**Kick-off: relocatable CNC machine tending robot cell**

Small turning shops leave their lathes idle at night because nobody is there to load them. Our dealers want a cell they can set beside an existing lathe: a cabinet carrying a six-axis collaborative arm, its controller and a table of raw parts. We expect to build 150 a year. Dealers install and repair it themselves, so a fitter must be able to change any joint's drive on site without finding the axis zero again.

What it must do:

- Payload 12 kg at the tool flange, gripper included; wrist reach 1.27 m.
- Tool flange to ISO 9409-1-50-4-M6.
- Repeatability at the flange within 0.1 mm, for loading a chuck.
- Hold at least 14 loose aluminium billets, 80 mm across and 95 mm high, standing in no exact grid, and find them by itself.
- The lathe lies beyond the cell's rear right corner. The cell exchanges cycle signals and a stop loop with it.

Limits:

- Cabinet with everything stowed for a move, arm apart: 1.1 m by 1.25 m on the floor. Table height 800 to 1,000 mm.
- Complete cell without billets: under 450 kg.
- It is moved between machines by fork lift or hand pallet truck. Most customers own trucks 540 or 685 mm wide over the forks and about 85 mm high when lowered. It may be anchored at each machine, and must stay put in an emergency stop.
- Supply: single-phase 230 V, 2,000 W.
- No fence. People must be detected on all four sides, and the arm must feel contact. ISO 10218 applies.
- Coolant splash, oil mist and chips: IP54 for the arm.

Factory cost should stay below €32,000, with little money tied up in tooling.

## Design

**What the arm has to hold**

The worst steady case is the arm stretched level. The flange is then 1.38 m from the shoulder, so the payload gives 12 × 9.81 × 1.38 = 162 Nm. I estimate the links at 10, 6, 4.5 and 5 kg, centred 0.35, 0.71, 0.95 and 1.27 m out. They add 180 Nm, so the shoulder holds 342 Nm. The elbow holds about 118 Nm by the same sum.

The worst sudden case is a brake closing: 4.5 Nm at the motor through 160:1 is 720 Nm at the joint. I estimate the tilt on the arm's foot in an emergency stop at 1,280 Nm, still to be tested.

**Getting the shoulder out of the table's way**

An arm standing upright in the middle of the table would take the billets' space. I put it in the rear right corner, toward the lathe. Upright there, its shoulder would stay 130 mm inside the cabinet's right side. Tilted 30° on a sunken ramp, it moves 338 × sin 30° = 169 mm outward and ends 39 mm beyond that side, 1,118 mm above the floor. The table loses only a corner of 264 × 299 mm.

The tilt has a price. Gravity now loads axis 1 with up to 342 × sin 30° = 171 Nm, so axis 1 needs the same large drive as axis 2.

The farthest billet stands 1,145 mm from the shoulder in plan. The wrist's axis 5 reaches 1,252 mm.

**One kind of joint, changed whole**

Belts and separate gearboxes would need adjusting in the field. Each joint is instead one coaxial, hollow unit: torque sensor, strain wave gear with crossed roller bearing, frameless motor, brake, encoders and drive board. Dowels clock the unit to its housing and the next link to its output, so a new unit keeps the axis zero to within the play of dowels and centring pilots.

Lasting torque is motor × ratio × 0.7:

- Axes 1 and 2: 3.5 × 160 × 0.7 = 392 Nm, rated 390, against 342. The gear is size 40 with a full-length cup, 586 Nm mean. A short cup of that size allows about 316 Nm by my estimate, which is too little.
- Axis 3: 1.7 × 120 × 0.7 = 143 Nm, rated 140, against 118. The size 32 gear allows 151.
- Axes 4 to 6: 0.5 × 100 × 0.7 = 35 Nm. With its centre at the flange, the payload hangs at most 129 mm from axis 5, which is 15 Nm.

Axis 4 has the small motor but a size 20 gear, for its output bearing: it carries 104 Nm of tilt at rest and allows 187. Three motor sizes thus serve six joints. The brakes hold 720, 216 and 60 Nm, well above the steady loads.

The torque sensor is the output flange itself, a 42CrMo4 disc with twelve milled spokes. It lets every joint feel contact. It also carries the joint's tilt, so it is hardened and then ground. A second encoder reads the output: 20 bits at 1.38 m is a step of about 0.01 mm.

**Links at 150 a year**

Die-casting tools would not pay back at this volume, and links milled from solid would mostly become chips. Base, swing, lower arm, elbow, forearm and wrist are sand cast in A356, each round one core, and machined only at seats and faces. That asks for 1.5° of draft, 2.5 mm of stock on machined faces, and openings big enough for the core and the screwdriver.

The lower arm is a box with 6 mm walls, closed but for its windows, because a stop of axis 1 twists it when it stands in line with that axis. The forearm's beam runs beside the wrist, so the load twists it too, and it is closed along its middle. Most covers are sintered in PA12, which needs no tool. Four of them seal on foam gaskets squeezed from 2 to 1.3 mm, and there steel limiters carry the screws' load.

**Harness through the joints**

An outside hose pack would catch on the lathe's door. The harness runs through a stainless tube in each unit, held by a bush at both ends so that only the stretch between them twists. On axis 1 about 190 mm takes 270° each way. Axis 6 is a shorter unit, so a bar 40 mm behind its board gives the harness nearly the same length.

**Picking loose billets**

A camera in the gripper's shroud finds the billets, so the table needs no nests. Two fingers with 120° vees centre each one. A finger stands 33 mm from its closed place when it grips an 80 mm billet and has 44 mm of stroke, which leaves about 9 mm between vee and billet when open. The hand's leads have sealed M8 plugs.

**A cabinet stiff enough for a robot**

The arm's seat is a 19.5 mm aluminium plate, milled flat by itself and screwed to a capped steel pedestal of 160 × 160 × 6 box section, 620 mm high. Bending of the pedestal under 342 Nm moves the flange about 0.1 mm. A 100 × 100 × 4 section would give six times that. The rest of the frame is welded box section, mostly 40 mm, with laser-cut sheet, which needs no tooling.

The cabinet's weight resists tipping over its right-hand feet with 322 × 9.81 × 0.405 = 1,279 Nm, no more than the 1,280 Nm of a stop. Two anchored lugs on the left side therefore hold it down and keep its place at the lathe. A hollow jack in each takes the anchor's clamping force, so the bolt doesn't bend the lug.

A 70 mm gap between plinth and cabinet floor lets two laser scanners look out at opposite corners. Each sees 275°, so together they cover all four sides.

**Building and servicing**

Units are built, wired and tested on the bench, then slid into their housings from the output side. Links are screwed to the outputs from inside. The frame is welded and coated, then fitted with feet, electrics, door and panels. The arm is pinned and bolted to the ramp before the table goes on. To change a unit, the fitter opens the covers, unplugs the harness, takes off the next link and pulls out the lip seal that covers the unit's screws. For axis 1 the arm must first come off the ramp. The new unit is turned clockwise by hand, seen from its output, until its dowel bears, and is held so while its screws are tightened; then the link on its output likewise. The bench sets the zero with the play taken up the same way.

**Check against the brief**

- Wrist reach 1.27 m: met, 707 + √(190² + 534²) = 1,274 mm to the point where axis 6 passes axis 5.
- Payload 12 kg: met by calculation for the steady load with its centre at the flange: 342 of 390 Nm at the shoulder, 118 of 140 at the elbow, 15 of 35 at the wrist. With the centre 150 mm further out, as a gripper may put it, the margin is thin: the elbow then holds about 134 of 140 Nm on estimated link masses, so the links must be weighed and the sum repeated before release. Full speed is to be tested, and gear limits are to be confirmed with the supplier.
- Flange standard: met in its sizes. The hand's cable socket stands in the centring bore, 2.5 mm below the face, so a tool with a longer spigot needs a hollow one.
- Repeatability 0.1 mm: to be tested.
- Billets: met, 16 places for the 14 asked. Finding and gripping each one is to be tested.
- Lathe signals and stop loop: met, by a socket on the rear.
- Floor space: met, 990 × 1,124 mm of 1,100 × 1,250 with the control station and its lead stowed. Table height: met, 900 mm, between 800 and 1,000.
- Mass: met by estimate, 372 kg against 450.
- Moving: met for fork lifts and the 685 mm pallet truck, missed for the 540 mm one. The pockets are 290 wide, 95 high and 440 apart, with the deck as their roof, so the plinth stays low. With forks about 160 wide, the two trucks need the room from 110 to 343 mm either side of the middle, and the pockets run from 75 to 365. Pockets 170 wide, 65 high and 560 apart would take only a low truck about 720 mm wide. The narrower truck goes in, but how steadily the cell rides on it has to be worked out before it may be used.
- Staying put in an emergency stop: to be tested. It relies on the two lugs being anchored.
- Supply: lasting output is 48 × 10 + 24 × 4 + 60 = 636 W of 2,000, met. With 40 A on the 48 V rail the 2 s peak would be 2,076 W before losses, so the controller limits that rail to 32 A: 48 × 32 + 24 × 4 + 60 = 1,692 W, or 1,880 W from the mains at an assumed efficiency of 90%; to be tested.
- Detection on four sides and contact sensing: provided; ISO 10218 validation to be done.
- IP54: to be tested.
- Drive change without finding zero: missed as drawn, and still to be tested. In housing and link the dowels have 0.04 mm of play and the centring pilots 0.08 mm, which together can shift the flange by up to about 5.6 mm at full reach, so points taught at the chuck may need correcting. The play is therefore taken up to the same side on the bench and in the arm, but what shift remains must be measured at the chuck before release. If it still moves the taught points, the dowel holes and pilots in housing and link need closer fits.
- Cost: not costed, so the €32,000 isn't shown; parts and assembly have to be priced before release. Sand castings, sintered covers, shared motor sizes and a welded tube frame serve it.

Two other weak spots remain. No axis has a hard stop: on axes 1 and 6 a fixed lug can't allow ±270°, and the others go without one too, so software guards the limits. With people unfenced beside the arm, plain software would not do, so the limits are a safety function of the controller: the two processors of each drive board check the joint's angle by both encoders, and the arm stops if either finds it past its limit. That function is still to be validated. The sensor's spokes are highly stressed in an emergency stop and need a fatigue test. The model has nothing yet that takes away what shift remains after a drive change, or that steadies the cell on the narrower truck.

design.py (build123d, millimetres) builds the pieces and their assembly, and ends with product, the parts list, where each made piece names the folder of its shop programs. Its other words: bodies: what moves as one, the first standing still; joins: how the copies of a body hold; joints: a tree, each at 0 in the pose drawn; after: joints that move first; holds_by: the pair that keeps a setting, or hand, or load; stops: copies that meet at the end of a range; loops: pins that close a linkage; couples: gears, screws, belts and cables; order: each copy with the way it comes from, and how far; show: about six seconds of the product at work; along: threaded on before the wire is fixed; yearly: how many are made in a year; spec: the ratings, loads, sizes and flows of such a product; drives: what moves each axis; tools: tool points with their payload; unit: two parts of one bought reducer or screw; harnesses: wires and cables with their ends, holds and runs, cut to length; tolerances: datums, sizes and fits that matter, by piece. Part 1 of 5:

FILE: design.py
"""CNC tending cell: a six-axis collaborative arm (12 kg, 1.27 m) on the ramp of a relocatable cabinet."""

import math
from collections import defaultdict
from dataclasses import dataclass, replace
from functools import cache
from typing import NamedTuple

from build123d import *


# ---------------------------------------------------------------- sizes: axes
SHOULDER_HEIGHT, ARM_LENGTH, ELBOW_OFFSET = 338, 707, 110
FOREARM_LENGTH, WRIST_OFFSET, FLANGE_REACH = 534, 80, 101
RAMP_CENTRE, RAMP_ANGLE = (320, 400, 825), 30
POSE = {1: 0, 2: -31, 3: 64, 4: 0, 5: 27, 6: 0}
RANGE = {1: (-270, 270), 2: (-180, 180), 3: (-225, 85), 4: (-180, 180), 5: (-180, 180), 6: (-270, 270)}
SPEED = {1: 120, 2: 120, 3: 125, 4: 200, 5: 200, 6: 200}
PAYLOAD = 12

# ---------------------------------------------------------------- sizes: fits and fasteners
PITCH = {2.5: 0.45, 3: 0.5, 4: 0.7, 5: 0.8, 6: 1, 8: 1.25, 10: 1.5, 16: 2, 20: 1.5}
CLEARANCE = {2.5: 2.9, 3: 3.4, 4: 4.5, 5: 5.5, 6: 6.6, 8: 9, 10: 11}
HEAD = {2.5: 4.5, 3: 5.5, 4: 7, 5: 8.5, 6: 10, 8: 13, 10: 16}
NUT = {4: (7, 3.2), 6: (10, 5.2), 12: (15, 2.5), 20: (30, 10)}
RIVET_NUT = (9, 10, 15)  # M6: body, countersunk head, length
SUNK_HEAD = 2.24  # ISO 10642, in diameters
LEAD_IN, SLIP, PILOT_PLAY, BOND, PRESS = 0.4, 0.04, 0.08, 0.06, 0.025
CENTRING = 0.01  # least play (H6/g5) of the pilots between circular spline and wave generator, and of the output encoder's ring
DOWEL_GRIP, DOWEL_FLOAT = 0.01, 0.4
EDGE_BREAK = 0.3  # on the cut edges that a hand meets
JOURNAL, BEARING_PLAY, TUBE_PLAY = 0.007, 0.008, 0.005  # k5 on the shaft, H6 in the housing, h6 on the cable tube
LIP_GRIP, SEAL_GRIP = 0.8, 0.2  # on the diameters of a lip seal
LOCK_WASHER, LUG = 0.7, 0.8
DRAFT = 1.5
SLOPE = math.tan(math.radians(DRAFT))
STOCK = 2.5  # on the machined faces of castings
GASKET, GASKET_GAP = 2, 1.3  # closed-cell NBR foam; squeezed by 35% it presses with 0.07 MPa


# ---------------------------------------------------------------- sizes: joint units
@dataclass(eq=False)
class Unit:
    """One size of joint unit. z runs from the output face into the unit."""

    size: str
    gear: int
    series: str
    ratio: int
    torque: tuple  # N m: the joint's lasting and peak, the motor's, the brake's
    amps: float
    sensor_d: float
    sensor_t: float
    link: tuple  # screw circles are (diameter, count, thread, screw length)
    link_hole: float
    link_t: float
    hub: tuple
    spokes: tuple  # circle, length, width, radius at the roots
    dowel: tuple  # diameter, length
    gear_d: float
    gear_l: float
    gear_grip: float
    roller_d: float
    roller_l: float
    cup_d: float
    cup_l: float
    pilot_d: float
    teeth_l: float
    mount: tuple
    wave: tuple
    case_d: float
    case_flange: float
    stator_d: float
    rotor_d: float
    stack_l: float
    end_turn: float
    front_bearing: str
    rear_bearing: str
    tube_bearing: str
    tube_stock: float
    brake_d: float
    brake: tuple
    board: str
    shares: str = None  # the size whose motor, sensor and tube it takes

    def __post_init__(self):
        self.front_d, self.front_od, _ = BEARINGS[self.front_bearing]
        self.rear_d, self.rear_od, _ = BEARINGS[self.rear_bearing]
        self.tube_d, self.tube_od, self.tube_w = BEARINGS[self.tube_bearing]
        self.rotor_bore, self.tail_d, self.shaft_bore = self.front_d - 2, self.rear_d - 1, self.tube_d + 1
        self.spigot_d, self.nose_d, self.mouth_d = self.tube_d + 8, self.tube_d + 5, self.tube_d - 2
        self.gear_end = self.sensor_t + self.gear_l
        self.cup_z, self.seat = self.gear_end - self.cup_l, self.gear_end + self.case_flange
        self.web = self.gear_end + 2 * math.ceil(self.wave[2]) + 1
        self.stack = self.web + WEB + 1 + self.end_turn
        self.motor_end = self.stack + self.stack_l + self.end_turn
        self.case_end = self.motor_end + 5
        self.shield = self.case_end + SHIELD
        self.brake_end = self.shield + BRAKE
        self.shaft_end, self.tube_end = self.brake_end + ENCODER / 2, self.brake_end + ENCODER - RING_LIP
        self.board_z = self.shield + STANDOFF
        self.lead_r = self.brake_d / 2 + 3.5
        self.layout = BOARDS[self.board]


class Layout(NamedTuple):
    """A drive board: its outline, the encoder rings under it and its sockets."""

    d: float
    posts: float
    rings: tuple
    heads: tuple  # x of the read heads of the output ring and the motor ring
    bundle: float
    motor: str  # the phase of each pin of J3
    sockets: dict  # J1 bus through the unit, J2 bus to its neighbour, J3 motor, J4 brake, J5 torque sensor, J6 wrist interface and tool, J8 wrist bus


BEARINGS = {"6700": (10, 15, 4), "6701": (12, 18, 4), "6703": (17, 23, 4), "6804": (20, 32, 7), "6805": (25, 37, 7), "6806": (30, 42, 7), "6807": (35, 47, 7)}
BEARING_W, SEAL_W, WEB, SHIELD, BRAKE, STANDOFF, PCB = 7, 4, 12, 7, 14, 25, 1.6
PILOT, MOUTH, SEAT_RING, SHAFT_FLAT, SHAFT_NOSE, ENCODER = 2, 3, 14, 0.6, 4, 8
SPOKES, TUBE_STOP, RING_LIP, PRELOAD_GAP = 12, 3, 0.6, 1
TUBE_LENGTH_BAND = 0.05  # plus or minus: the cable tube's length sets the output encoder's gap
GAUGE_L, GAUGE_T = 0.8, 0.3
BRIDGE_W, BRIDGE_R, BRIDGE_SHELF, BRIDGE_SCREWS, BRIDGE_ANGLES, GAP_PAD = 22, (28.5, 36.5, 44), 7, (39.5, 7), (45, 135), 0.5  # heat bridges under the large boards
BUSH_HOLE, NOTCH, TOOL_BUNDLE = 12, 8, 2.9
BAR_RISE, BAR_W, BAR_T = 40, (8, 18), 1.5  # the bar for the rear bush of axis 6
BOARDS = {
    "large": Layout(90, 80, (34, 48), (14, -21), 5.2, "UUVVWW", {"J1": (33, -4), "J2": (-33, -4), "J3": (0, 26), "J4": (-9, -31), "J5": (10, -27), "J8": (-21.5, -14.5)}),
    "small": Layout(66, 57, (25, 36), (10, -15.7), 4, "UVW", {"J1": (23, -3), "J2": (-23, -3), "J3": (0, 19), "J4": (-7, -21), "J5": (7.5, -21), "J6": (-13, -1)}),
}
# Lasting torque = motor x ratio x 0.7; the large motor weakens its field for full speed. The gears are catalogue sets in flanges made to order.
#   N m                        gear's limits: mean, repeated peak    joint: lasting, peak
#   size 40, full-length cup                  586   841                     390      600
#   size 32, short cup                        151   247                     140      217
#   size 20, full-length cup                   64   107                      35       60
#   size 17, full-length cup                   51    70                      35       60
# Axis 4 takes size 20 for its output bearing, pitch 70, which allows 187 N m of tilt: it carries 104 at rest, and 175 at the peak torque of axis 3.
LARGE = Unit("large", gear=40, series="full-length high-torque", ratio=160, torque=(390, 600, 3.5, 4.5), amps=16,
             sensor_d=120, sensor_t=14, link=(108, 12, 6, 20), link_hole=94, link_t=11, hub=(50, 8, 8, 25), spokes=(80, 12, 4, 2.7), dowel=(5, 20),
             gear_d=142, gear_l=67, gear_grip=60, roller_d=108, roller_l=18, cup_d=102, cup_l=51, pilot_d=108, teeth_l=17, mount=(132, 12, 5, 80), wave=(29, 4, 4, 25),
             case_d=120, case_flange=11, stator_d=104, rotor_d=62, stack_l=20, end_turn=5, front_bearing="6807", rear_bearing="6806",
             tube_bearing="6703", tube_stock=17.2, brake_d=72, brake=(64, 3, 3, 20), board="large")
MEDIUM = Unit("medium", gear=32, series="short", ratio=120, torque=(140, 217, 1.7, 1.8), amps=9,
              sensor_d=92, sensor_t=12, link=(82, 12, 5, 16), link_hole=70, link_t=9, hub=(40, 8, 6, 20), spokes=(61, 8, 2.2, 2.2), dowel=(4, 16),
              gear_d=110, gear_l=42, gear_grip=38, roller_d=80, roller_l=15, cup_d=82, cup_l=27, pilot_d=87, teeth_l=14, mount=(102, 12, 4, 55), wave=(23, 4, 3, 20),
              case_d=93, case_flange=8, stator_d=80, rotor_d=48, stack_l=16, end_turn=5, front_bearing="6806", rear_bearing="6805",
              tube_bearing="6701", tube_stock=12.5, brake_d=62, brake=(55, 3, 3, 20), board="large")
SMALL = Unit("small", gear=17, series="full-length high-torque", ratio=100, torque=(35, 60, 0.5, 0.6), amps=3,
             sensor_d=66, sensor_t=9, link=(58, 8, 4, 12), link_hole=48, link_t=6, hub=(28, 8, 4, 16), spokes=(42, 6, 1.7, 1.7), dowel=(3, 12),
             gear_d=80, gear_l=37, gear_grip=34, roller_d=60, roller_l=13, cup_d=44, cup_l=27, pilot_d=50, teeth_l=8, mount=(74, 12, 3, 50), wave=(20, 4, 2.5, 12),
             case_d=67, case_flange=7, stator_d=55, rotor_d=33, stack_l=12, end_turn=4, front_bearing="6805", rear_bearing="6804",
             tube_bearing="6700", tube_stock=10.5, brake_d=45, brake=(39, 3, 2.5, 20), board="small")
FOREARM_UNIT = replace(SMALL, size="forearm", shares="small", gear=20, gear_d=88, roller_d=70, cup_d=52, cup_l=29, pilot_d=58, mount=(82, 12, 3, 50))
UNITS = {1: LARGE, 2: LARGE, 3: MEDIUM, 4: FOREARM_UNIT, 5: SMALL, 6: SMALL}
CLOCKING = {1: 270}  # so that the plugs of unit 1 pass the seat of unit 2

# ---------------------------------------------------------------- sizes: links and covers
FOOT, FOOT_T, FOOT_CORNER, FOOT_BOLTS, FOOT_PINS = 200, 16, 12, 160, 184
BASE_H, BASE_R, BASE_ROOM, BASE_COVER_R, BASE_COVER_T, BASE_RECESS = 62, 86, 72, 82, 3, 7
SOCKET_PAD_D, SOCKET_FACE, SOCKET_Z, SOCKET_REACH, SOCKET_MOUTH, PLUG_L = 30, 88, 40, 125, 18, 60
SWING_R, SWING_MOUTH_R, SWING_END, SWING_WALL, SWING_CAP = 82, 78, 92, 7, 13
SWING_BOSS_D = 8  # slim enough for the wall to feed it
COLUMN = [(BASE_H - PILOT + MOUTH - SHOULDER_HEIGHT, 84, 84), (-215, 83, 83), (-170, 80, 81), (-125, 77, 80), (-80, 75, 81), (-40, 73, 84), (0, 70, 86)]  # z, half depth, half width
SHOULDER_OUT, ELBOW_OUT, FOREARM_OUT, WRIST_OUT, TOOL_OUT = -107, -96, 93, 52, 81  # the output faces of units 2 to 6
ARM_R, ARM_INNER, ARM_SPLIT, ARM_WALL, ARM_EDGE = (79, 64), -117, -172, 6, 32
ARM_CROWN = [(0, 0), (7, 0.6), (14, 2.8), (20, 7.5), (25, 15), (28.5, 26), (30.4, 38), (31, 50)]  # height, inset
ARM_WINDOWS = [(106, 56), (350, 100), (616, 54)]  # middle, length
ARM_TIES = [ARM_WINDOWS[n][0] + aside for n, aside in ((0, 0), (1, -36), (1, 36), (2, 0))]
ARM_WINDOW_W, ARM_COVER_WALL = 40, 4
ARM_SCREWS = [(z, side * x) for z, x in ((172, 44), (552, 36)) for side in (1, -1)]
ELBOW_R, ELBOW_END, ELBOW_WALL, ELBOW_CAP = 64, 74, 5, 16
NECK_R, NECK_KNEE, NECK_BEND = 48, 46, 58
NECK_WALL, NECK_TILT, NECK_SPLIT = 7, 40, 67  # the slanted face for the cover, and its distance from axis 3
NECK_BRIDGE, NECK_LAND = (42, 66), 1
TUBE_R, TUBE_END, TUBE_WALL, SCOOP_R = (48.5, 53), 255, 4.5, 24
BEAM_R, BEAM_INNER, BEAM_SPLIT, BEAM_CAP = 46, 58, 98, 17
BEAM_RIDGE, BEAM_FACET, BEAM_FLAT, BEAM_RUNOUT = 4.5, 7, 410, 90
BEAM_BOX, BEAM_BRIDGES, BRIDGE_Y, BRIDGE_D = (282, 482), (272, 492), 76, 7  # the beam is closed between these ends
LID_R, LID_Y, LID_T, LID_HOLE = 36, -8, 4, 27
WRIST_R, WRIST_END, WRIST_CAP, WRIST_TOP, WRIST_NECK, WRIST_WALL = 47.5, -68, 30, -88, 38, 4.5
RING_H, INTERFACE_H, INTERFACE_BOARD_D, INTERFACE_BOARD_Z = 6, 24, 66, 11
RING_LUG, BUTTON_D, BUTTON_PITCH, SWITCH_H, KEY_TRAVEL = (16, 1.5), 14, 26, 2.5, 0.5
DISH, DISH_D, MEMBRANE_T, BUTTON_STEM, BUTTON_NECK, BUTTON_LAND, BUTTON_HEAD = 2, (48, 54), 0.5, 5.4, 4, 8, 1.4
COVER_WALL, COVER_GRIP, BOSS_D, SLEEVE_BORE = 2.5, 4, 9, 6.2
LIMITER_D, LIMITER_SEAT, LIMITER_FLANGE, COVER_SHIM_D = 4.5, 4.8, (6, 0.7), 10
ADAPTER_D, ADAPTER_T = 82, 10
FLANGE_D, FLANGE_T, FLANGE_CIRCLE, FLANGE_BORE = 63, 10, 50, 31.5  # ISO 9409-1-50-4-M6
TOOL_SOCKET_D, TOOL_SOCKET_MOUTH, TOOL_HEADER, TOOL_HEADER_X = 12, -2.5, (12, 7.5, 4.8), -12.5

# ---------------------------------------------------------------- sizes: gripper
SHROUD_R, SHROUD_CENTRE, SHROUD_FRONT, SHROUD_H, SHROUD_WALL, SHROUD_EDGE, SHROUD_PORT = 88, 80, 72, 88, 3, 10, (36, 67, 22)
SHROUD_RIM, PORT_FUNNEL = 7, 3
PLATE_R, PLATE_FRONT, PLATE_TOP, PLATE_T, PLATE_GROOVE = 36, 56, 4, 16, (6, 9)
PLUG_D, PLUG_H, PLUG_AXIS, PLUG_TAIL, PLUG_THREAD, PLATE_SLOT = 10, 17, 12, 20, 5, (16, 11)  # the angled M8 plugs
GUIDE_L, GUIDE_W, GUIDE_TOP, GUIDE_END, JAW_END, STROKE = 140, 44, 48, 74, 79, 44
PINION_D, RACK_Z = 10, (53, 59)
FINGER_W, FINGER_T, FINGER_L, FINGER_FOOT, FINGER_BEVEL, FINGER_TIP, FINGER_GAP = 46, 21, 78, (24, 6), 17, 6, 1
FINGER_VEE, VEE_SLOPE, TOOTH, TOOTH_PITCH, TEETH, FINGER_LEAD = 44, math.tan(math.radians(30)), 0.7, 2, 18, 2
CAMERA, CAMERA_SPOTS = (24, (20, 64), 22), [(53, 46), (53, 58)]  # width, back and front, height

# ---------------------------------------------------------------- sizes: cabinet
WIDTH, LENGTH, HEIGHT, CLIP = 900, 1100, 900, 56
SKIRT_Z, SKIRT_T, PLINTH_H, DECK_T = 4, 4, 100, 5
FORK_W, FORK_PITCH = 290, 440  # the deck is the pockets' roof
GAP, RISER_W, RISER_INSET = 70, 50, 112
FLOOR_T, TABLE_T, PANEL_T, DOOR_T, SEAM = 8, 6, 2, 3, 1.5
TUBE, TUBE_T, PEDESTAL, PEDESTAL_T, SHORT_POST = 40, 3, 160, 6, 520
RAMP, RAMP_T, NOTCH_AT, CHEEK_T = 300, 19.5, (186, 251), 3
CAP, CAP_SCREWS, PLUG_SLOT, GROMMET_T = (200, 176, 11), [(x, y) for x in (-65, 0, 65) for y in (-55, 55)], 32, 8
HALF_W, HALF_L = WIDTH / 2, LENGTH / 2
FLOOR_Z = PLINTH_H + GAP + FLOOR_T
PANEL_Z, FRAME_TOP = PLINTH_H + GAP - 2, HEIGHT - TABLE_T
PANEL_TOP = FRAME_TOP - 3
TABLE_SEAL, DOOR_SEAL, FOAM_SQUEEZE = (3, 4), 8, 0.25
RAIL_X, RAIL_Y, POST_Y = HALF_W - PANEL_T - TUBE / 2, HALF_L - PANEL_T - TUBE / 2, 460
NOTCH_RAIL = NOTCH_AT[1] - CHEEK_T - TUBE / 2
REAR_POSTS, STUD_Z = (-360, 150, 360), (260, 660)
FEET, FOOT_BOSS, SLEEVE, BRACE_RUN = (810, 840), (36, 40), (16, 3), 400
FOOT_RIB = (180, 36, 60)  # length, depth, length at full depth
FOOT_PAD, DOCK, DOCK_Y, DOCK_Z, DOCK_REACH, GUSSET_T = (70, 3), (50, 60, 12), (-395, 395), 14, 27, 6
JACK_D, JACK_BORE, JACK_FOOT, JACK_L, JACK_HEXAGON = 20, 12.5, (32, 3), 48, (17, 8)
SCANNER_AT, SCANNER_D = (383, -480), 104
LATCH_Z, LATCH_SIZE, SPINDLE_Z, LOCK_Z, CAM_DEPTH, CAM_L, CAM_T = 526, (36, 150), 578, 500, 14, 32, 4
CAM_W, CAM_RAMP = 26, (3, 20)  # rise, angle
HINGE_AT, HINGE_Z, DOOR_SWING = (-435.5, -497), (330, 770), 88
LUG_SIZE, STAY_PIVOT, STAY_PIN, DOOR_BOND = (24, 40, 8), (-240, -519), (-200, -488), (-360, -519, 300)
STAY_W, STAY_T, SHOULDER, STAY_SHIM = 20, 3, (8, 4), 0.3
CONTROLLER, CONTROLLER_AT = (449, 443, 191), (-110, 80)
DIN_AT, DIN_L = (-230, -370), 220
STOP_AT, SWITCH_AT, INLET_AT, FAN_AT, BOND_AT = (-400, 800), (-370, 640), (-370, 300), (-100, 520), (-290, 300)  # y, z on the left panel
STOP_TIE_Y, PENDANT_AT, STATION_GLAND_AT, HOOK_AT, STATION_AT = -250, (60, 760), (140, 760), (290, 660), (400, 800)
PANEL_THREAD, BRIDGING_PLUG_L = (14, 24), 36  # the ends of an M23 socket's coupling thread, from the panel
STATION, STATION_PITCH, STATION_NOSE, HOOK, LEAD_D, LEAD_COIL = (68, 106, 53), 48, 20, (7, 90), 8, (280, 5)  # the coil's diameter and turns
LATHE_AT, OUTLET_AT = (-300, 420), (-100, 760)  # x, z on the rear panel
FILTER, FILTER_T, FILTER_MAT = 120, 8, (96, 6)
BILLET_D, BILLET_H = 80, 95
BILLETS = [(-315, -415), (-195, -385), (-40, -415), (95, -420), (-325, -230), (-190, -190), (-45, -240), (95, -245),
           (-310, -55), (-190, 5), (-25, -65), (105, -45), (195, -175), (190, 10), (355, -275), (370, -75)]

MOUNT = Pos(RAMP_CENTRE) * Rot(0, RAMP_ANGLE, 0)
SWING = MOUNT * Pos(0, 0, SHOULDER_HEIGHT)
LOWER = SWING * Rot(0, POSE[2], 0)
ELBOW = LOWER * Pos(0, 0, ARM_LENGTH) * Rot(0, POSE[3], 0)
FOREARM = ELBOW * Pos(0, 0, ELBOW_OFFSET)
WRIST = FOREARM * Pos(FOREARM_LENGTH, 0, 0) * Rot(0, POSE[5], 0)
X, Y, Z = Vector(1, 0, 0), Vector(0, 1, 0), Vector(0, 0, 1)
TOOL = WRIST * Plane((FLANGE_REACH, 0, WRIST_OFFSET), Z, X).location

# Each unit's output face in the housing that holds it, z into the unit.
SEATS = {
    1: Plane((0, 0, BASE_H - PILOT - SHOULDER_HEIGHT), -Y, Z),
    2: Plane((0, SHOULDER_OUT, 0), Z, Y),
    3: Plane((0, ELBOW_OUT, 0), -Z, Y),
    4: Plane((FOREARM_OUT, 0, 0), -Y, X),
    5: Plane((0, WRIST_OUT, 0), X, -Y),
    6: Plane((TOOL_OUT, 0, WRIST_OFFSET), Z, -X),
}
# The same face in the link that is screwed to it.
HUBS = {
    1: Plane((0, 0, BASE_H - PILOT), -Y, Z),
    2: SEATS[2],
    3: Plane((0, ELBOW_OUT, ARM_LENGTH), -Z, Y),
    4: Plane((FOREARM_OUT, 0, ELBOW_OFFSET), -Y, X),
    5: Plane((FOREARM_LENGTH, WRIST_OUT, 0), X, -Y),
    6: Plane((0, 0, TOOL_OUT - FLANGE_REACH), X, -Z),
}
# The rims that carry round covers: face, radius, screws.
RIMS = {
    "Swing": (Plane((0, SWING_END, 0), Z, Y), SWING_R, 8),
    "Elbow": (Plane((0, ELBOW_END, 0), Z, Y), ELBOW_R - ELBOW_END * SLOPE, 6),
    "Wrist": (Plane((0, WRIST_END, 0), X, -Y), WRIST_R + WRIST_END * SLOPE, 4),
    "Interface": (Plane((WRIST_TOP, 0, WRIST_OFFSET), Z, -X), WRIST_R, 4),
}
ARM_FACE = Plane((0, ARM_SPLIT, 0), Z, -Y)
BEAM_FACE = Plane((0, BEAM_SPLIT, 0), X, Y)
NECK_FACE = Plane(Rot(0, -NECK_TILT, 0)).offset(NECK_SPLIT)
LID_FACE = Plane((TUBE_END - LID_T, LID_Y, 0), Z, X)
SOCKET_PAD = Plane((-SOCKET_FACE, 0, SOCKET_Z), Z, -X)
LEFT_FACE = Plane((-HALF_W, 0, 0), -Y, -X)
RIGHT_FACE = Plane((HALF_W, 0, 0), Y, X)
REAR_FACE = Plane((0, HALF_L, 0), -X, Y)
LATCH_FACE = Plane((HALF_W - CLIP / 2, CLIP / 2 - HALF_L, 0), X + Y, X - Y)

# ---------------------------------------------------------------- features
STANDING, HANGING = (Align.CENTER, Align.CENTER, Align.MIN), (Align.CENTER, Align.CENTER, Align.MAX)


class Holes(NamedTuple):
    """A pattern of like holes; the face's z points out of the work."""

    face: Plane
    spots: list
    d: float
    depth: float
    how: str = "drill"  # or "tap", "ream"
    blind: bool = False
    counterbore: tuple = None
    countersink: float = 0
    relief: float = 1  # drilled past the end of a blind reamed hole

    def places(self, rise=0):
        sunk = self.counterbore[1] if self.counterbore else 0
        return [self.face.location * Pos(x, y, rise - sunk) for x, y in self.spots]

    def threads(self):
        return [{"male": False, "d": self.d, "pitch": PITCH[self.d], "from": a.position, "to": b.position}
                for a, b in zip(self.places(), self.places(-self.depth))]


def level(z, way=1):
    """The face at height z that looks up, or down (way -1)."""
    return Plane((0, 0, z), X, Z * way)


def under(face, spots, z):
    """The face at z of another that looks the other way, and the same spots on it."""
    return Plane(face.offset(z).origin, face.x_dir, -face.z_dir), [(x, -y) for x, y in spots]


def circle(d, count, start=0):
    return [(d / 2 * math.cos(a), d / 2 * math.sin(a)) for a in (math.radians(start + 360 * k / count) for k in range(count))]


def corners(dx, dy):
    return [(dx / 2, dy / 2), (-dx / 2, dy / 2), (-dx / 2, -dy / 2), (dx / 2, -dy / 2)]


def drill(*patterns):
    for holes in patterns:
        top = holes.places(holes.counterbore[1] if holes.counterbore else 0)
        with Locations(*top):
            Cylinder(holes.d / 2, holes.depth, align=HANGING, mode=Mode.SUBTRACT)
            if holes.how == "tap" and holes.blind:
                Cylinder((holes.d - PITCH[holes.d]) / 2, holes.depth + 2 * PITCH[holes.d], align=HANGING, mode=Mode.SUBTRACT)
            if holes.how == "ream" and holes.blind and holes.relief:
                Cylinder(holes.d / 2 - 0.1, holes.depth + holes.relief, align=HANGING, mode=Mode.SUBTRACT)
            if holes.counterbore:
                Cylinder(holes.counterbore[0] / 2, holes.counterbore[1], align=HANGING, mode=Mode.SUBTRACT)
            if holes.countersink:
                Cone(holes.d / 2, holes.countersink / 2, (holes.countersink - holes.d) / 2, align=HANGING, mode=Mode.SUBTRACT)


def stepped(outside, inside=None, lead=LEAD_IN):
    """The section (radius, z) of a turned piece, with its edges chamfered. Both sides are given as z, diameter, z, diameter, ... z."""
    side = lambda row: [(d / 2, z) for k, d in enumerate(row[1::2]) for z in row[2 * k:2 * k + 3:2]]
    points = [Vector(p) for p in side(outside) + side(inside or (outside[0], 0, outside[-1]))[::-1]]
    section = []
    for a, b, c in zip(points[-1:] + points, points, points[1:] + points[:1]):
        size = min(lead, 0.45 * (b - a).length, 0.45 * (c - b).length)
        outer = size and b.X > 0 and (b - a).cross(c - b).Z > 0
        section += [b + (a - b).normalized() * size, b + (c - b).normalized() * size] if outer else [b]
    return [(p.X, p.Y) for p in section]


def turn(section, face=Plane.XY, mode=Mode.ADD):
    """Revolves a section (radius, z) about the z axis of a face."""
    with BuildSketch(Plane(face.origin, face.x_dir, -face.y_dir)) as sketch:
        Polygon(*section, align=None)
    return revolve(sketch.sketch, Axis(face.origin, face.z_dir), mode=mode)


def rod(d, z0, z1, face=Plane.XY, mode=Mode.ADD):
    return turn(stepped((z0, d, z1), lead=0), face, mode)


def block(xs, ys, zs, mode=Mode.ADD):
    with Locations((xs[0], ys[0], zs[0])):
        return Box(xs[1] - xs[0], ys[1] - ys[0], zs[1] - zs[0], align=Align.MIN, mode=mode)


def oblong(face, x0, r0, x1, r1):
    """Two circles on the x axis of a face, joined by their tangents."""
    s = (r0 - r1) / (x1 - x0)
    c = math.sqrt(1 - s * s)
    with BuildSketch(face) as sketch:
        with BuildLine():
            first = ThreePointArc((x0 + r0 * s, r0 * c), (x0 - r0, 0), (x0 + r0 * s, -r0 * c))
            second = ThreePointArc((x1 + r1 * s, -r1 * c), (x1 + r1, 0), (x1 + r1 * s, r1 * c))
            Line(first @ 1, second @ 0)
            Line(second @ 1, first @ 0)
        make_face()
    return sketch.sketch


def ring_piece(outside, inside=None, lead=0.3):
    with BuildPart() as piece:
        turn(stepped(outside, inside, lead))
    return piece.part


# ---------------------------------------------------------------- joint unit, made pieces
def mount_spots(u):
    return circle(*u.mount[:2], 15)


def case_spots(u):
    return circle(u.mount[0], 4)


def shield_spots(u):
    return circle((u.case_d + u.stator_d) / 2, 4, 20)


def post_spots(layout):
    return circle(layout.posts, 4, 45)


def link_spots(u):
    return circle(*u.link[:2], 180 / u.link[1])


def hub_spots(u):
    return circle(*u.hub[:2], 22.5)


def hub_dowels(u):
    return circle(u.hub[0], 1) + circle(u.hub[0], 1, 135)


def link_dowel(u, turned=0):
    return circle(u.link[0] - 2, 1, turned)


def mount_dowel(u, turned=0):
    return circle(u.mount[0], 1, 30 + turned)


def bridge_places(u):
    """Under a large board, heat bridges stand in place of the two standoffs next to the power switches."""
    return [Pos(0, 0, u.shield) * Rot(0, 0, angle) for angle in BRIDGE_ANGLES if u.board == "large"]


def torque_sensor_section(u, stock=0):
    """stock: left on the diameters of rim, spigot and the tube's seat, and half of it on the two clamped faces, for grinding."""
    face, hub, end = -stock / 2, u.sensor_t + stock / 2, u.sensor_t + 3
    return stepped((face, u.sensor_d - PILOT_PLAY + stock, u.sensor_t - 1, u.spokes[0] - u.spokes[1] - 1, hub, u.spigot_d - 2 * CENTRING + stock, end),
                   (face, u.mouth_d, TUBE_STOP, u.tube_d - PRESS - stock, end), LEAD_IN + stock / 2)


def torque_sensor_holes(u):
    return [Holes(*under(Plane.XY, link_spots(u), 0), u.link[2], u.sensor_t - 1, "tap"),
            Holes(*under(Plane.XY, hub_spots(u), 0), CLEARANCE[u.hub[2]], u.sensor_t),
            Holes(*under(Plane.XY, hub_dowels(u) + link_dowel(u), 0), u.dowel[0] - DOWEL_GRIP, u.sensor_t, "ream")]


def sensor_window(u, inset=0):
    """The opening between the spoke on the x axis and the next."""
    middle, length, width, root = u.spokes
    with BuildSketch(mode=Mode.PRIVATE) as window:
        Circle((middle + length) / 2 - inset)
        Circle((middle - length) / 2 + inset, mode=Mode.SUBTRACT)
        split(bisect_by=Plane.ZX.offset(width / 2 + inset))
        split(bisect_by=Plane.XZ.rotated((0, 0, 360 / SPOKES)).offset(width / 2 + inset))
        fillet(window.vertices(), root - inset)
    return window.sketch


def make_torque_sensor(u):
    """The output flange. Its spokes are thin and deep: torque bends each in an S, most at its two roots, and they are stiff against tilt. The lip seal runs on the rim.
    It is hardened and tempered, so that the spokes spring back from an emergency stop, and its fits are then ground."""
    window = sensor_window(u)
    with BuildPart() as sensor:
        turn(torque_sensor_section(u))
        drill(*torque_sensor_holes(u))
        with BuildSketch():
            with PolarLocations(0, SPOKES):
                add(window)
        extrude(amount=u.sensor_t, mode=Mode.SUBTRACT)
    return sensor.part


def motor_case_section(u):
    return stepped((u.gear_end, u.gear_d, u.seat, u.case_d - PILOT_PLAY, u.case_end),
                   (u.gear_end, u.pilot_d, u.gear_end + PILOT + 1, u.front_od + 2, u.web, u.front_od + BEARING_PLAY, u.web + BEARING_W + PRELOAD_GAP,
                    u.front_d + 7, u.web + WEB, u.stator_d - 3, u.stack, u.stator_d + BOND, u.case_end))


def motor_case_holes(u):
    return [Holes(*under(Plane.XY, mount_spots(u), u.gear_end), CLEARANCE[u.mount[2]], u.case_flange),
            Holes(*under(Plane.XY, case_spots(u), u.gear_end), u.mount[2], u.case_flange, "tap"),
            Holes(*under(Plane.XY, mount_dowel(u), u.gear_end), u.dowel[0] - DOWEL_GRIP, u.case_flange, "ream"),
            Holes(level(u.case_end), shield_spots(u), 3, 7, "tap", blind=True)]


def make_motor_case(u):
    with BuildPart() as case:
        turn(motor_case_section(u))
        drill(*motor_case_holes(u))
    return case.part


def end_shield_section(u):
    front = u.case_end - PILOT
    return stepped((front, u.stator_d + BOND - CENTRING, u.case_end, u.case_d - 0.4, u.shield), (front, u.rear_od - 4, u.case_end, u.rear_od + BEARING_PLAY, u.shield))


def end_shield_holes(u):
    rear, bridges = level(u.shield), bridge_places(u)
    feet = [tuple((place * Pos(spot)).position)[:2] for place in bridges for spot in BRIDGE_HOLES[0].spots]
    return [Holes(rear, shield_spots(u), CLEARANCE[3], SHIELD),
            Holes(rear, circle(*u.brake[:2]), u.brake[2], SHIELD + PILOT, "tap"),
            Holes(rear, feet + post_spots(u.layout)[len(bridges):], 3, SHIELD + PILOT, "tap")]


def make_end_shield(u):
    """Holds the locating bearing between its shoulder and the brake, and carries the board; the motor's leads pass its notch."""
    with BuildPart() as shield:
        turn(end_shield_section(u))
        drill(*end_shield_holes(u))
        with BuildSketch(level(u.shield)):
            SlotCenterPoint((0, u.case_d), (0, u.lead_r), 6)
        extrude(amount=-SHIELD - PILOT, mode=Mode.SUBTRACT)
    return shield.part


def motor_shaft_section(u, stock=0):
    """stock: left on the diameters of the nose and the two journals, for grinding."""
    nose, end, journal = u.gear_end - SHAFT_NOSE, u.shaft_end, JOURNAL + stock
    return stepped((nose, u.nose_d - CENTRING + stock, u.gear_end, u.front_d + 3, u.web, u.front_d + journal, u.stack, u.rotor_bore - BOND,
                    u.case_end, u.rear_d + journal, u.shield - 0.5, u.tail_d - BOND, end), (nose, u.shaft_bore, end - u.tube_w - 1.5, u.tube_od - 1.6, end - u.tube_w, u.tube_od - JOURNAL, end), lead=0.3)


def motor_shaft_holes(u):
    return [Holes(*under(Plane.XY, circle(*u.wave[:2], 45), u.gear_end), u.wave[2], u.wave[3] - u.teeth_l + 1.5, "tap", blind=True)]


def make_motor_shaft(u):
    """Hollow; the wave generator's cam is screwed to its nose. A flat on its tail drives the brake disc and the encoder ring. The track of its seal is induction hardened."""
    with BuildPart() as shaft:
        turn(motor_shaft_section(u))
        drill(*motor_shaft_holes(u))
        block((u.tail_d / 2 - SHAFT_FLAT, u.tail_d), (-u.tail_d, u.tail_d), (u.shield, u.board_z), Mode.SUBTRACT)
    return shaft.part


def make_cable_tube(u):
    """Pressed with retaining compound into the torque sensor up to a shoulder, and borne in the motor shaft's tail beside the output encoder's ring. It shields the harness."""
    return ring_piece((TUBE_STOP, u.tube_d - TUBE_PLAY, u.tube_end), (TUBE_STOP, u.tube_stock - 2, u.tube_end), lead=0.2)


BRIDGE_HOLES = [Holes(level(STANDOFF), [(BRIDGE_SCREWS[0], side * BRIDGE_SCREWS[1]) for side in (1, -1)], CLEARANCE[3], STANDOFF, counterbore=(6, 5.5)),
                Holes(level(STANDOFF), [(BOARDS["large"].posts / 2, 0)], 3, 7, "tap", blind=True)]


def make_heat_bridge():
    """Leads the heat of the power switches from the board, over the brake, into the end shield."""
    (shelf, foot, back), across = BRIDGE_R, (-BRIDGE_W / 2, BRIDGE_W / 2)
    with BuildPart() as bridge:
        block((foot, back), across, (0, STANDOFF))
        block((shelf, foot), across, (STANDOFF - BRIDGE_SHELF, STANDOFF - 0.8 * GAP_PAD))
        drill(*BRIDGE_HOLES)
    return bridge.part


def make_gap_pad():
    with BuildPart() as pad:
        block(BRIDGE_R[:2], (-BRIDGE_W / 2, BRIDGE_W / 2), (STANDOFF - 0.8 * GAP_PAD, STANDOFF + 0.2 * GAP_PAD))
    return pad.part


def make_drive_board(layout):
    with BuildPart() as board:
        with BuildSketch():
            Circle(layout.d / 2)
            Circle(BUSH_HOLE / 2, mode=Mode.SUBTRACT)
            with Locations(*post_spots(layout)):
                Circle(1.6, mode=Mode.SUBTRACT)
            with Locations((0, layout.d / 2), (0, -layout.d / 2)):
                SlotCenterToCenter(4, NOTCH, rotation=90, mode=Mode.SUBTRACT)
        extrude(amount=PCB)
    return board.part


# ---------------------------------------------------------------- joint unit, bought pieces
def gear_holes(u):
    return Holes(level(u.gear_end), mount_spots(u) + case_spots(u), CLEARANCE[u.mount[2]], u.gear_grip)


def output_ring_holes(u):
    return Holes(*under(Plane.XY, hub_spots(u), u.sensor_t), u.hub[2], u.cup_z - u.sensor_t, "tap")


def wave_generator_holes(u):
    return Holes(*under(Plane.XY, circle(*u.wave[:2], 45), u.gear_end - u.teeth_l), CLEARANCE[u.wave[2]], u.teeth_l)


def dowel_holes(u, face, spots):
    """Blind holes into which the dowels of the next piece slip."""
    return Holes(face, spots, u.dowel[0] + SLIP, u.dowel[1] / 2 + 1, "ream", blind=True, relief=0)


def radial_slots(holes):
    """The gear's flanges are ordered with slots for the dowels: the close pilot alone centres, and the dowels bear on the flanks."""
    with BuildSketch(holes.face) as slots:
        for x, y in holes.spots:
            with Locations((x, y)):
                SlotCenterToCenter(DOWEL_FLOAT, holes.d, rotation=math.degrees(math.atan2(y, x)))
    extrude(slots.sketch, -holes.depth, mode=Mode.SUBTRACT)


def rollers(u, play):
    """The section of the crossed rollers' track."""
    r, z, half = u.roller_d / 2, u.sensor_t + u.roller_l / 2, u.roller_l / 4 + play
    return [(r - half, z), (r, z - half), (r + half, z), (r, z + half)]


def make_output_ring(u):
    """The bottom of a full-length cup is sunk into it."""
    with BuildPart() as ring:
        turn(stepped((u.sensor_t, u.roller_d - 0.1, u.sensor_t + u.roller_l), (u.sensor_t, u.spigot_d, u.sensor_t + u.roller_l)))
        turn(rollers(u, 0))
        rod(u.cup_d + 1, u.cup_z, u.gear_end, mode=Mode.SUBTRACT)
        drill(output_ring_holes(u))
        radial_slots(dowel_holes(u, *under(Plane.XY, hub_dowels(u), u.sensor_t)))
    return ring.part


def make_roller_race(u):
    end = u.sensor_t + u.roller_l
    with BuildPart() as race:
        turn(stepped((u.sensor_t, max(u.sensor_d, u.roller_d + 6), u.gear_end - u.gear_grip, u.gear_d, end), (u.sensor_t, u.roller_d, end), 0))
        turn(rollers(u, 0.07), mode=Mode.SUBTRACT)
        drill(gear_holes(u))
    return race.part


def make_circular_spline(u):
    start, end = u.sensor_t + u.roller_l, u.gear_end + PILOT
    with BuildPart() as spline:
        turn(stepped((start, u.gear_d, u.gear_end, u.pilot_d - CENTRING, end), (start, max(u.roller_d, u.pilot_d) + 2, u.gear_end - u.teeth_l, u.cup_d + 0.2, end), 0))
        drill(gear_holes(u))
        radial_slots(dowel_holes(u, level(u.gear_end), mount_dowel(u)))
    return spline.part


def make_flexspline(u):
    return ring_piece((u.cup_z, u.cup_d, u.gear_end), (u.cup_z, u.spigot_d, u.cup_z + 2, u.cup_d - 1, u.gear_end), lead=0)


def make_wave_generator(u):
    with BuildPart() as cam:
        turn(stepped((u.gear_end - u.teeth_l, u.cup_d - 1.2, u.gear_end), (u.gear_end - u.teeth_l, u.nose_d, u.gear_end)))
        drill(wave_generator_holes(u))
    return cam.part


def make_stator(u):
    """A twelve-slot stack with its potted end turns."""
    start, end, coils = u.stack - u.end_turn, u.stack + u.stack_l, u.stator_d - 4
    with BuildPart() as stator:
        turn(stepped((start, coils, u.stack, u.stator_d, end, coils, u.motor_end), (start, u.rotor_d + 4, u.stack, u.rotor_d + 1, end, u.rotor_d + 4, u.motor_end)))
        with BuildSketch(level(start)):
            with PolarLocations(u.rotor_d / 2, 12, 15):
                Rectangle((u.stator_d - u.rotor_d) * 0.6, 1.5)
        extrude(amount=u.motor_end - start, mode=Mode.SUBTRACT)
    return stator.part


def make_rotor(u):
    """A steel yoke with fourteen magnets."""
    with BuildPart() as rotor:
        turn(stepped((u.stack, u.rotor_d, u.stack + u.stack_l), (u.stack, u.rotor_bore, u.stack + u.stack_l)))
        with BuildSketch(level(u.stack)):
            with PolarLocations(u.rotor_d / 2, 14):
                Rectangle(4, 1.2)
        extrude(amount=u.stack_l, mode=Mode.SUBTRACT)
    return rotor.part


def balls(name, play):
    """The section of the row of balls, which runs in a groove of each ring"""
    bore, outside, width = BEARINGS[name]
    r, half = (bore + outside) / 4, (outside - bore) / 7 + play
    return [(r - half, width / 2), (r, width / 2 - half), (r + half, width / 2), (r, width / 2 + half)]


def make_inner_ring(name):
    bore, outside, width = BEARINGS[name]
    with BuildPart() as ring:
        turn(stepped((0, bore + (outside - bore) / 3, width), (0, bore, width), 0.3))
        turn(balls(name, 0))
    return ring.part


def make_outer_ring(name):
    bore, outside, width = BEARINGS[name]
    with BuildPart() as ring:
        turn(stepped((0, outside, width), (0, outside - (outside - bore) / 3, width), 0.3))
        turn(balls(name, 0.04), mode=Mode.SUBTRACT)
    return ring.part


def make_preload_spring(u):
    """Presses on the outer ring of the front bearing, which floats."""
    start = u.web + BEARING_W
    return ring_piece((start, u.front_od - 0.5, start + PRELOAD_GAP), (start, u.front_od - 5, start + PRELOAD_GAP), lead=0)


def lip_seal(bore, outside, z, width):
    return ring_piece((z, outside + SEAL_GRIP, z + width), (z, bore + 1, z + 1, bore - LIP_GRIP, z + 2, outside - 3, z + width), lead=0.3)


def make_shaft_seal(u):
    """Its open side looks toward the gear, whose grease presses the lip on the shaft."""
    return lip_seal(u.front_d, u.front_d + 7, 0, SEAL_W)


def make_output_seal(u):
    return lip_seal(u.sensor_d, u.gear_d + 3, MOUTH, SEAL_W + 1)


def make_brake(u):
    """Magnet body, springs, armature and back plate of the power-off brake."""
    bore, disc = u.tail_d + 6, u.brake[0] - 5
    with BuildPart() as brake:
        turn(stepped((u.shield, u.brake_d, u.brake_end), (u.shield, bore, u.shield + 2, disc, u.shield + 4, bore, u.brake_end), 0))
        drill(Holes(level(u.brake_end), circle(*u.brake[:2]), CLEARANCE[u.brake[2]], BRAKE))
    return brake.part


def hub_flat(u, z0, z1):
    block((u.tail_d / 2 - SHAFT_FLAT + BOND / 2, u.tail_d / 2 + 0.2), (-4.5, 4.5), (z0, z1))


def make_brake_disc(u):
    start, hub = u.shield, u.tail_d + 4
    with BuildPart() as disc:
        turn(stepped((start, hub, u.shield + 2.1, u.brake[0] - 6, u.shield + 3.9, hub, u.brake_end), (start, u.tail_d, u.brake_end), 0))
        hub_flat(u, u.shield + 1, u.brake_end)
    return disc.part


def make_motor_magnet_ring(u):
    inner, outer = u.layout.rings
    middle, end = u.brake_end + ENCODER / 2, u.brake_end + ENCODER
    with BuildPart() as ring:
        turn(stepped((u.brake_end, u.tail_d + 4, middle - 0.8, outer, end), (u.brake_end, u.tail_d, middle + 0.4, inner + 2, end), 0))
        hub_flat(u, u.brake_end, middle)
    return ring.part


def make_output_magnet_ring(u):
    """Its lip lies on the tube's end, which sets the gap to the read head."""
    end = u.tube_end + RING_LIP
    return ring_piece((end - 3.2, u.layout.rings[0], end), (end - 3.2, u.tube_d + 2 * CENTRING, u.tube_end, u.mouth_d, end), lead=0.2)


def make_encoder_read_head():
    with BuildPart() as head:
        Box(5, 8, 2.5, align=HANGING)
    return head.part


def make_gauge_ring(u):
    """A flexible circuit with two bridges and their amplifiers. The gauges lie on both flanks of four spokes, at half depth, where tilt doesn't strain them:
    bridge A beside the inner roots, bridge B beside the outer. At peak torque they read 470, 370 and 230 microstrain (large, medium, small)."""
    middle, length, width, root = u.spokes
    with BuildPart() as ring:
        turn(stepped((-0.8, middle + length - 2, 0), (-0.8, middle - length + 2, 0), 0))
        block((middle / 2 - 2.5, middle / 2 + 2.5), (-3, 1), (-7, -0.8))
        with PolarLocations(middle / 2, 4), GridLocations(length - 2 * root - GAUGE_L, width + GAUGE_T, 2, 2):
            Box(GAUGE_L, GAUGE_T, u.sensor_t / 2 + 1, align=STANDING)
    return ring.part


def make_mouth_bush(u, bore=None):
    """Grips the harness where it leaves the output, so that it twists only in the tube."""
    return ring_piece((-1.5, u.mouth_d + 3, 0, u.mouth_d + 0.4, TUBE_STOP), (-1.5, bore or u.layout.bundle, TUBE_STOP), lead=0)


def make_bush_bar():
    """Holds the harness of axis 6 well behind the board, so that it has the length to twist through 270 degrees each way."""
    posts = post_spots(SMALL.layout)[::2]
    with BuildPart() as bar:
        with BuildSketch():
            SlotCenterPoint((0, 0), posts[0], BAR_W[0])
            Circle(BAR_W[1] / 2)
            Circle(BUSH_HOLE / 2, mode=Mode.SUBTRACT)
            with Locations(*posts):
                Circle(CLEARANCE[3] / 2, mode=Mode.SUBTRACT)
        extrude(amount=BAR_T)
    return bar.part


def make_standoff(length=STANDOFF):
    with BuildPart() as standoff:
        with BuildSketch():
            RegularPolygon(2.5, 6, major_radius=False)
        extrude(amount=length)
        rod(3, -6, 0)
        drill(Holes(level(length), [(0, 0)], 3, 8))
    return standoff.part


def make_bush(bore, wall=PCB):
    """A slit rubber bush that grips a cable in a wall."""
    return ring_piece((-1.5, BUSH_HOLE + 2, 0, BUSH_HOLE, wall, BUSH_HOLE + 3, wall + 3), (-1.5, bore, wall + 3), lead=0)


# ---------------------------------------------------------------- what the links share
def seat_steps(u):
    """A housing's bores for a unit: lip seal, gear, pilot of the motor case"""
    return MOUTH, u.gear_d + 3, MOUTH + SEAL_W + 1, u.gear_d + 1, u.seat, u.case_d, u.seat + SEAT_RING


def seat_holes(axis):
    u = UNITS[axis]
    return Holes(*under(SEATS[axis], mount_spots(u), u.seat), u.mount[2], u.mount[3] - u.gear_grip - u.case_flange + 1.5, "tap", blind=True)

def seat_dowel_hole(axis):
    u = UNITS[axis]
    return dowel_holes(u, *under(SEATS[axis], mount_dowel(u, CLOCKING.get(axis, 0)), u.seat))


def seat_room(axis, r, end):
    """The cored way for a unit: stock in its seat, and behind the seat a room of radius r."""
    u = UNITS[axis]
    mouth, pilot, back = (u.gear_d + 1) / 2 - STOCK, u.case_d / 2 - STOCK, u.seat + SEAT_RING
    return [(0, 0), (mouth, 0), (mouth, u.seat - STOCK), (pilot, u.seat - STOCK), (pilot, back), (r - 4, back), (r, back + 4), (r, end), (0, end)]


def cut_seat(axis):
    steps = seat_steps(UNITS[axis])
    turn(stepped((*steps[:-1], steps[-1] + 1), lead=0), SEATS[axis], Mode.SUBTRACT)
    turn([(0, MOUTH), (steps[1] / 2 + LEAD_IN, MOUTH), (steps[1] / 2, MOUTH + LEAD_IN), (0, MOUTH + LEAD_IN)], SEATS[axis], Mode.SUBTRACT)
    drill(seat_holes(axis), seat_dowel_hole(axis))


def spot_face(u):
    return u.link[0] + HEAD[u.link[2]] + 3


def hub_holes(axis):
    u = UNITS[axis]
    return Holes(HUBS[axis], link_spots(u), CLEARANCE[u.link[2]], u.link_t)


def hub_dowel_hole(axis):
    u = UNITS[axis]
    return Holes(HUBS[axis], link_dowel(u, CLOCKING.get(axis, 0)), u.dowel[0] + SLIP, u.link_t, "ream")


def cut_hub(axis):
    """A link's flange for an output: pilot, centre hole, screw circle, the dowel hole that gives the axis its zero, and the face for the heads"""
    u = UNITS[axis]
    turn(stepped((-u.link_t - STOCK - 1, spot_face(u), -u.link_t, u.link_hole, 0, u.sensor_d, PILOT), lead=0), HUBS[axis], Mode.SUBTRACT)
    turn([(0, PILOT - LEAD_IN), (u.sensor_d / 2, PILOT - LEAD_IN), (u.sensor_d / 2 + LEAD_IN, PILOT), (0, PILOT)], HUBS[axis], Mode.SUBTRACT)
    drill(hub_holes(axis), hub_dowel_hole(axis))


def rim_holes(name):
    face, r, count = RIMS[name]
    return Holes(face, circle(2 * r - BOSS_D - 4, count, 180 / count), 3, 7, "tap", blind=True)


def bosses(holes, d=BOSS_D + 1, length=13, mode=Mode.SUBTRACT):
    """Bosses under the screws of a cover; they are taken out of the casting's room."""
    with Locations(*holes.places(STOCK + 1)):
        Cylinder(d / 2, length + STOCK + 1, align=HANGING, mode=mode)


def cover_holes(spots, height, d=LIMITER_SEAT):
    return Holes(level(height), spots, d, height, counterbore=(SLEEVE_BORE, height - COVER_GRIP))


def round_cover(name, height, edge, hole=LIMITER_SEAT):
    """A shallow cup with a sleeve for each screw."""
    r, spots = RIMS[name][1], rim_holes(name).spots
    with BuildPart() as room:
        Cylinder(r - COVER_WALL, height - COVER_WALL, align=STANDING)
        fillet(room.edges().sort_by(Axis.Z)[-1], edge - COVER_WALL)
        turn([(r - 5, 0), (r, 0), (r, 7), (r - 5, 2)], mode=Mode.SUBTRACT)
        for x, y in spots:
            rod(BOSS_D + 1, 0, height, Plane((x, y, 0)), Mode.SUBTRACT)
    with BuildPart() as cover:
        Cylinder(r, height, align=STANDING)
        fillet(cover.edges().sort_by(Axis.Z)[-1], edge)
        add(room.part, mode=Mode.SUBTRACT)
        drill(cover_holes(spots, height, hole))
    return cover.part


def make_compression_limiter():
    """Bonded into a cover. The screw clamps it on the casting, so that it sets the gasket's gap and the nylon bears only the foam's push"""
    flange, thickness = LIMITER_FLANGE
    shoulder = GASKET_GAP + COVER_GRIP
    return ring_piece((0, LIMITER_D, shoulder, flange, shoulder + thickness), (0, 3.2, shoulder + thickness), lead=0.1)


def make_rim_gasket(name, thickness=GASKET, hole=LIMITER_D):
    r, spots = RIMS[name][1], rim_holes(name).spots
    with BuildPart() as gasket:
        with BuildSketch():
            Circle(r - 0.3)
            Circle(r - 4.5, mode=Mode.SUBTRACT)
            for spot in spots:
                with Locations(spot):
                    Circle(BOSS_D / 2 + 0.3)
                    Circle(hole / 2, mode=Mode.SUBTRACT)
        extrude(amount=thickness)
    return gasket.part


# ---------------------------------------------------------------- base
FOOT_HOLES = Holes(level(FOOT_T), corners(FOOT_BOLTS, FOOT_BOLTS), CLEARANCE[10], FOOT_T, counterbore=(22, 1.6))
FOOT_PIN_HOLE, FOOT_SLOT = Holes(level(0, -1), [(0, FOOT_PINS / 2)], 8.05, 9, "ream", blind=True), 2  # a hole for one pin, a slot for the other
BASE_COVER_HOLES = Holes(*under(Plane.XY, circle(BASE_ROOM + BASE_COVER_R, 4, 45), BASE_RECESS), 3, 8, "tap", blind=True)
SOCKET_HOLE = Holes(SOCKET_PAD, [(0, 0)], 20, 23, "tap", blind=True)
RELEASE_PAD = Plane((0, BASE_R - 4, SOCKET_Z - 2), X, Y)
RELEASE_HOLE = Holes(RELEASE_PAD, [(0, 0)], 20, 16.5, "tap", blind=True)
RELEASE_AT, RELEASE_SPOTS = (35, 0), [(35, 26), (35, -26)]


@cache
def base_skin(stock=0):
    with BuildPart() as skin:
        with BuildSketch(level(-stock)):
            RectangleRounded(FOOT + 2 * stock * SLOPE, FOOT + 2 * stock * SLOPE, FOOT_CORNER)
        extrude(amount=FOOT_T + stock, taper=DRAFT)
        fillet(skin.edges().group_by(Axis.Z)[-1], 2)
        turn([(0, 0), (BASE_R, 0), (BASE_R - (BASE_H + stock) * SLOPE, BASE_H + stock), (0, BASE_H + stock)])
        fillet(skin.edges(Select.NEW), 6)
        with BuildSketch(level(FOOT_T - 2)):
            with Locations((10 - SOCKET_FACE - STOCK, 0)):
                RectangleRounded(20, 40, 5)
        extrude(amount=SOCKET_Z + 6, taper=DRAFT)
    return skin.part


def base_room():
    top = BASE_H - PILOT - LARGE.link_t - STOCK
    with BuildPart() as room:
        turn([(0, -5), (BASE_ROOM, -5), (BASE_ROOM - 2.5, top), (0, top)])
        fillet(room.edges().sort_by(Axis.Z)[-1], 5)
    return room.part


def make_base():
    with BuildPart() as base:
        add(base_skin())
        add(base_room(), mode=Mode.SUBTRACT)
        rod(2 * BASE_COVER_R + 1, 0, BASE_RECESS, mode=Mode.SUBTRACT)
        for pad in (SOCKET_PAD, RELEASE_PAD):
            rod(SOCKET_PAD_D, 0, 5, pad, Mode.SUBTRACT)
        cut_hub(1)
        drill(FOOT_HOLES, FOOT_PIN_HOLE, BASE_COVER_HOLES, SOCKET_HOLE, RELEASE_HOLE)
        with BuildSketch(FOOT_PIN_HOLE.face):
            with Locations((0, -FOOT_PINS / 2)):
                SlotCenterToCenter(FOOT_SLOT, FOOT_PIN_HOLE.d, rotation=90)
        extrude(amount=-FOOT_PIN_HOLE.depth, mode=Mode.SUBTRACT)
    return base.part


RELEASE_HOLES = Holes(level(BASE_COVER_T), RELEASE_SPOTS, 3, BASE_COVER_T, "tap")


def make_base_cover():
    with BuildPart() as cover:
        with BuildSketch():
            Circle(BASE_COVER_R)
            with Locations(*BASE_COVER_HOLES.spots):
                Circle(CLEARANCE[3] / 2, mode=Mode.SUBTRACT)
        extrude(amount=BASE_COVER_T)
        drill(RELEASE_HOLES)
    return cover.part


def make_brake_release_unit():
    with BuildPart() as unit:
        with Locations(RELEASE_AT):
            Box(30, 42, 16, align=STANDING)
            Box(12, 60, 2, align=STANDING)
        drill(Holes(level(2), RELEASE_SPOTS, CLEARANCE[3], 2))
    return unit.part


def make_release_button():
    """Turned to choose an axis, and held in to lift its brake."""
    return ring_piece((-14, 20, 0, 27, 3, 16, 5, 22, 15), lead=1)


def make_base_socket():
    """An angled M23 receptacle that swivels on an M20 x 1.5 stub."""
    leg = Plane((-SOCKET_REACH, 0, 0))
    with BuildPart() as socket:
        turn(stepped((-12, 20, 0, 28, 6, 22, SOCKET_REACH - SOCKET_FACE)), SOCKET_PAD)
        turn(stepped((SOCKET_MOUTH - 10, 23, SOCKET_MOUTH, 26, SOCKET_Z + 14), lead=2), leg)
    return socket.part


def make_base_plug():
    end = SOCKET_MOUTH - PLUG_L
    return ring_piece((end, 20, end + 14, 25, SOCKET_MOUTH - 16, 28, SOCKET_MOUTH), (end, 0, SOCKET_MOUTH - 10, 23, SOCKET_MOUTH), lead=0)


# ---------------------------------------------------------------- swing
BARREL = Plane((0, 0, 0), Z, Y)


def column(wall=0):
    with BuildPart() as body:
        for z, depth, width in COLUMN:
            with BuildSketch(Plane((0, 0, z), Y, Z)):
                Ellipse(width - wall, depth - wall)
        loft()
    return body.part


@cache
def swing_skin():
    mouth = SHOULDER_OUT + MOUTH
    with BuildPart() as skin:
        turn([(0, mouth - 40), (SWING_MOUTH_R - 0.8, mouth - 40), (SWING_R + 0.8, SWING_END + 40), (0, SWING_END + 40)], BARREL)
        add(column())
        fillet(skin.edges(Select.NEW), 10)
        block((-200, 200), (mouth, SWING_END), (-300, 200), Mode.INTERSECT)
    return skin.part


@cache
def swing_room():
    r, back = SWING_R - SWING_WALL - 2, LARGE.seat + SEAT_RING
    with BuildPart() as room:
        turn(seat_room(1, r, back + 30)[:-1] + [(r - 9, -SEATS[1].origin.Z - 30), (0, -SEATS[1].origin.Z - 30)], SEATS[1])
        rod(2 * SWING_MOUTH_R, 0, back, SEATS[2], Mode.SUBTRACT)
        turn(seat_room(2, r, SWING_END - SHOULDER_OUT + STOCK), SEATS[2])
        bosses(rim_holes("Swing"), SWING_BOSS_D)
    return room.part


def make_swing():
    """Column and shoulder barrel; holds the units of axes 1 and 2."""
    with BuildPart() as swing:
        add(swing_skin())
        add(swing_room(), mode=Mode.SUBTRACT)
        cut_seat(1)
        cut_seat(2)
        drill(rim_holes("Swing"))
    return swing.part


def make_swing_cover():
    return round_cover("Swing", SWING_CAP, 11)


# ---------------------------------------------------------------- lower arm
ARM_HOLES = Holes(ARM_FACE, ARM_SCREWS, 5, 11, "tap", blind=True)
ARM_COVER_HOLES = Holes(level(ARM_CROWN[-1][0]), ARM_SCREWS, CLEARANCE[5], ARM_CROWN[-1][0], counterbore=(10, 16))


def arm_outline(face, inset=0):
    return oblong(face, 0, ARM_R[0] - inset, ARM_LENGTH, ARM_R[1] - inset)


def arm_beam(wall=0):
    with BuildPart() as beam:
        extrude(arm_outline(Plane((0, ARM_SPLIT + wall, 0), Z, Y), wall), ARM_INNER - ARM_SPLIT - 2 * wall, taper=DRAFT)
        fillet(beam.faces().sort_by(Axis.Y)[-1].edges(), ARM_EDGE - wall)
    return beam.part


def arm_hub_radius(axis):
    return ARM_R[axis - 2] - 1 - (HUBS[axis].origin.Y + PILOT - ARM_SPLIT) * SLOPE


def arm_windows(face):
    """Openings under the cover, for the driver and the harness"""
    with BuildSketch(face) as sketch:
        Circle(spot_face(LARGE) / 2 + 2)
        with Locations((ARM_LENGTH, 0)):
            Circle(spot_face(MEDIUM) / 2 + 2)
        for middle, length in ARM_WINDOWS:
            with Locations((middle, 0)):
                RectangleRounded(length, ARM_WINDOW_W, 12)
    return sketch.sketch


@cache
def lower_arm_skin():
    with BuildPart() as skin:
        add(arm_beam())
        for axis in (2, 3):
            r = arm_hub_radius(axis)
            turn([(0, PILOT - 55), (r + 55 * SLOPE, PILOT - 55), (r, PILOT), (0, PILOT)], HUBS[axis])
    return skin.part


@cache
def lower_arm_room():
    with BuildPart() as room:
        add(arm_beam(ARM_WALL))
        for axis in (2, 3):
            u, r = UNITS[axis], arm_hub_radius(axis) - ARM_WALL
            rod(2 * r + 8, -u.link_t - STOCK, 0, HUBS[axis], Mode.SUBTRACT)
            turn(stepped((-50, 2 * r, -u.link_t - STOCK, u.link_hole - 2 * STOCK, PILOT + STOCK), lead=0), HUBS[axis])
        extrude(arm_windows(ARM_FACE.offset(STOCK)), -ARM_WALL - STOCK - 1)
        with Locations(*ARM_HOLES.places()):
            Cylinder(7, 17, align=HANGING, mode=Mode.SUBTRACT)
    return room.part


def make_lower_arm():
    """A tapered box beam between the outputs of axes 2 and 3."""
    with BuildPart() as arm:
        add(lower_arm_skin())
        add(lower_arm_room(), mode=Mode.SUBTRACT)
        cut_hub(2)
        cut_hub(3)
        drill(ARM_HOLES)
    return arm.part


@cache
def arm_cover_skin():
    with BuildPart() as skin:
        loft([arm_outline(level(z), inset) for z, inset in ARM_CROWN])
    return skin.part
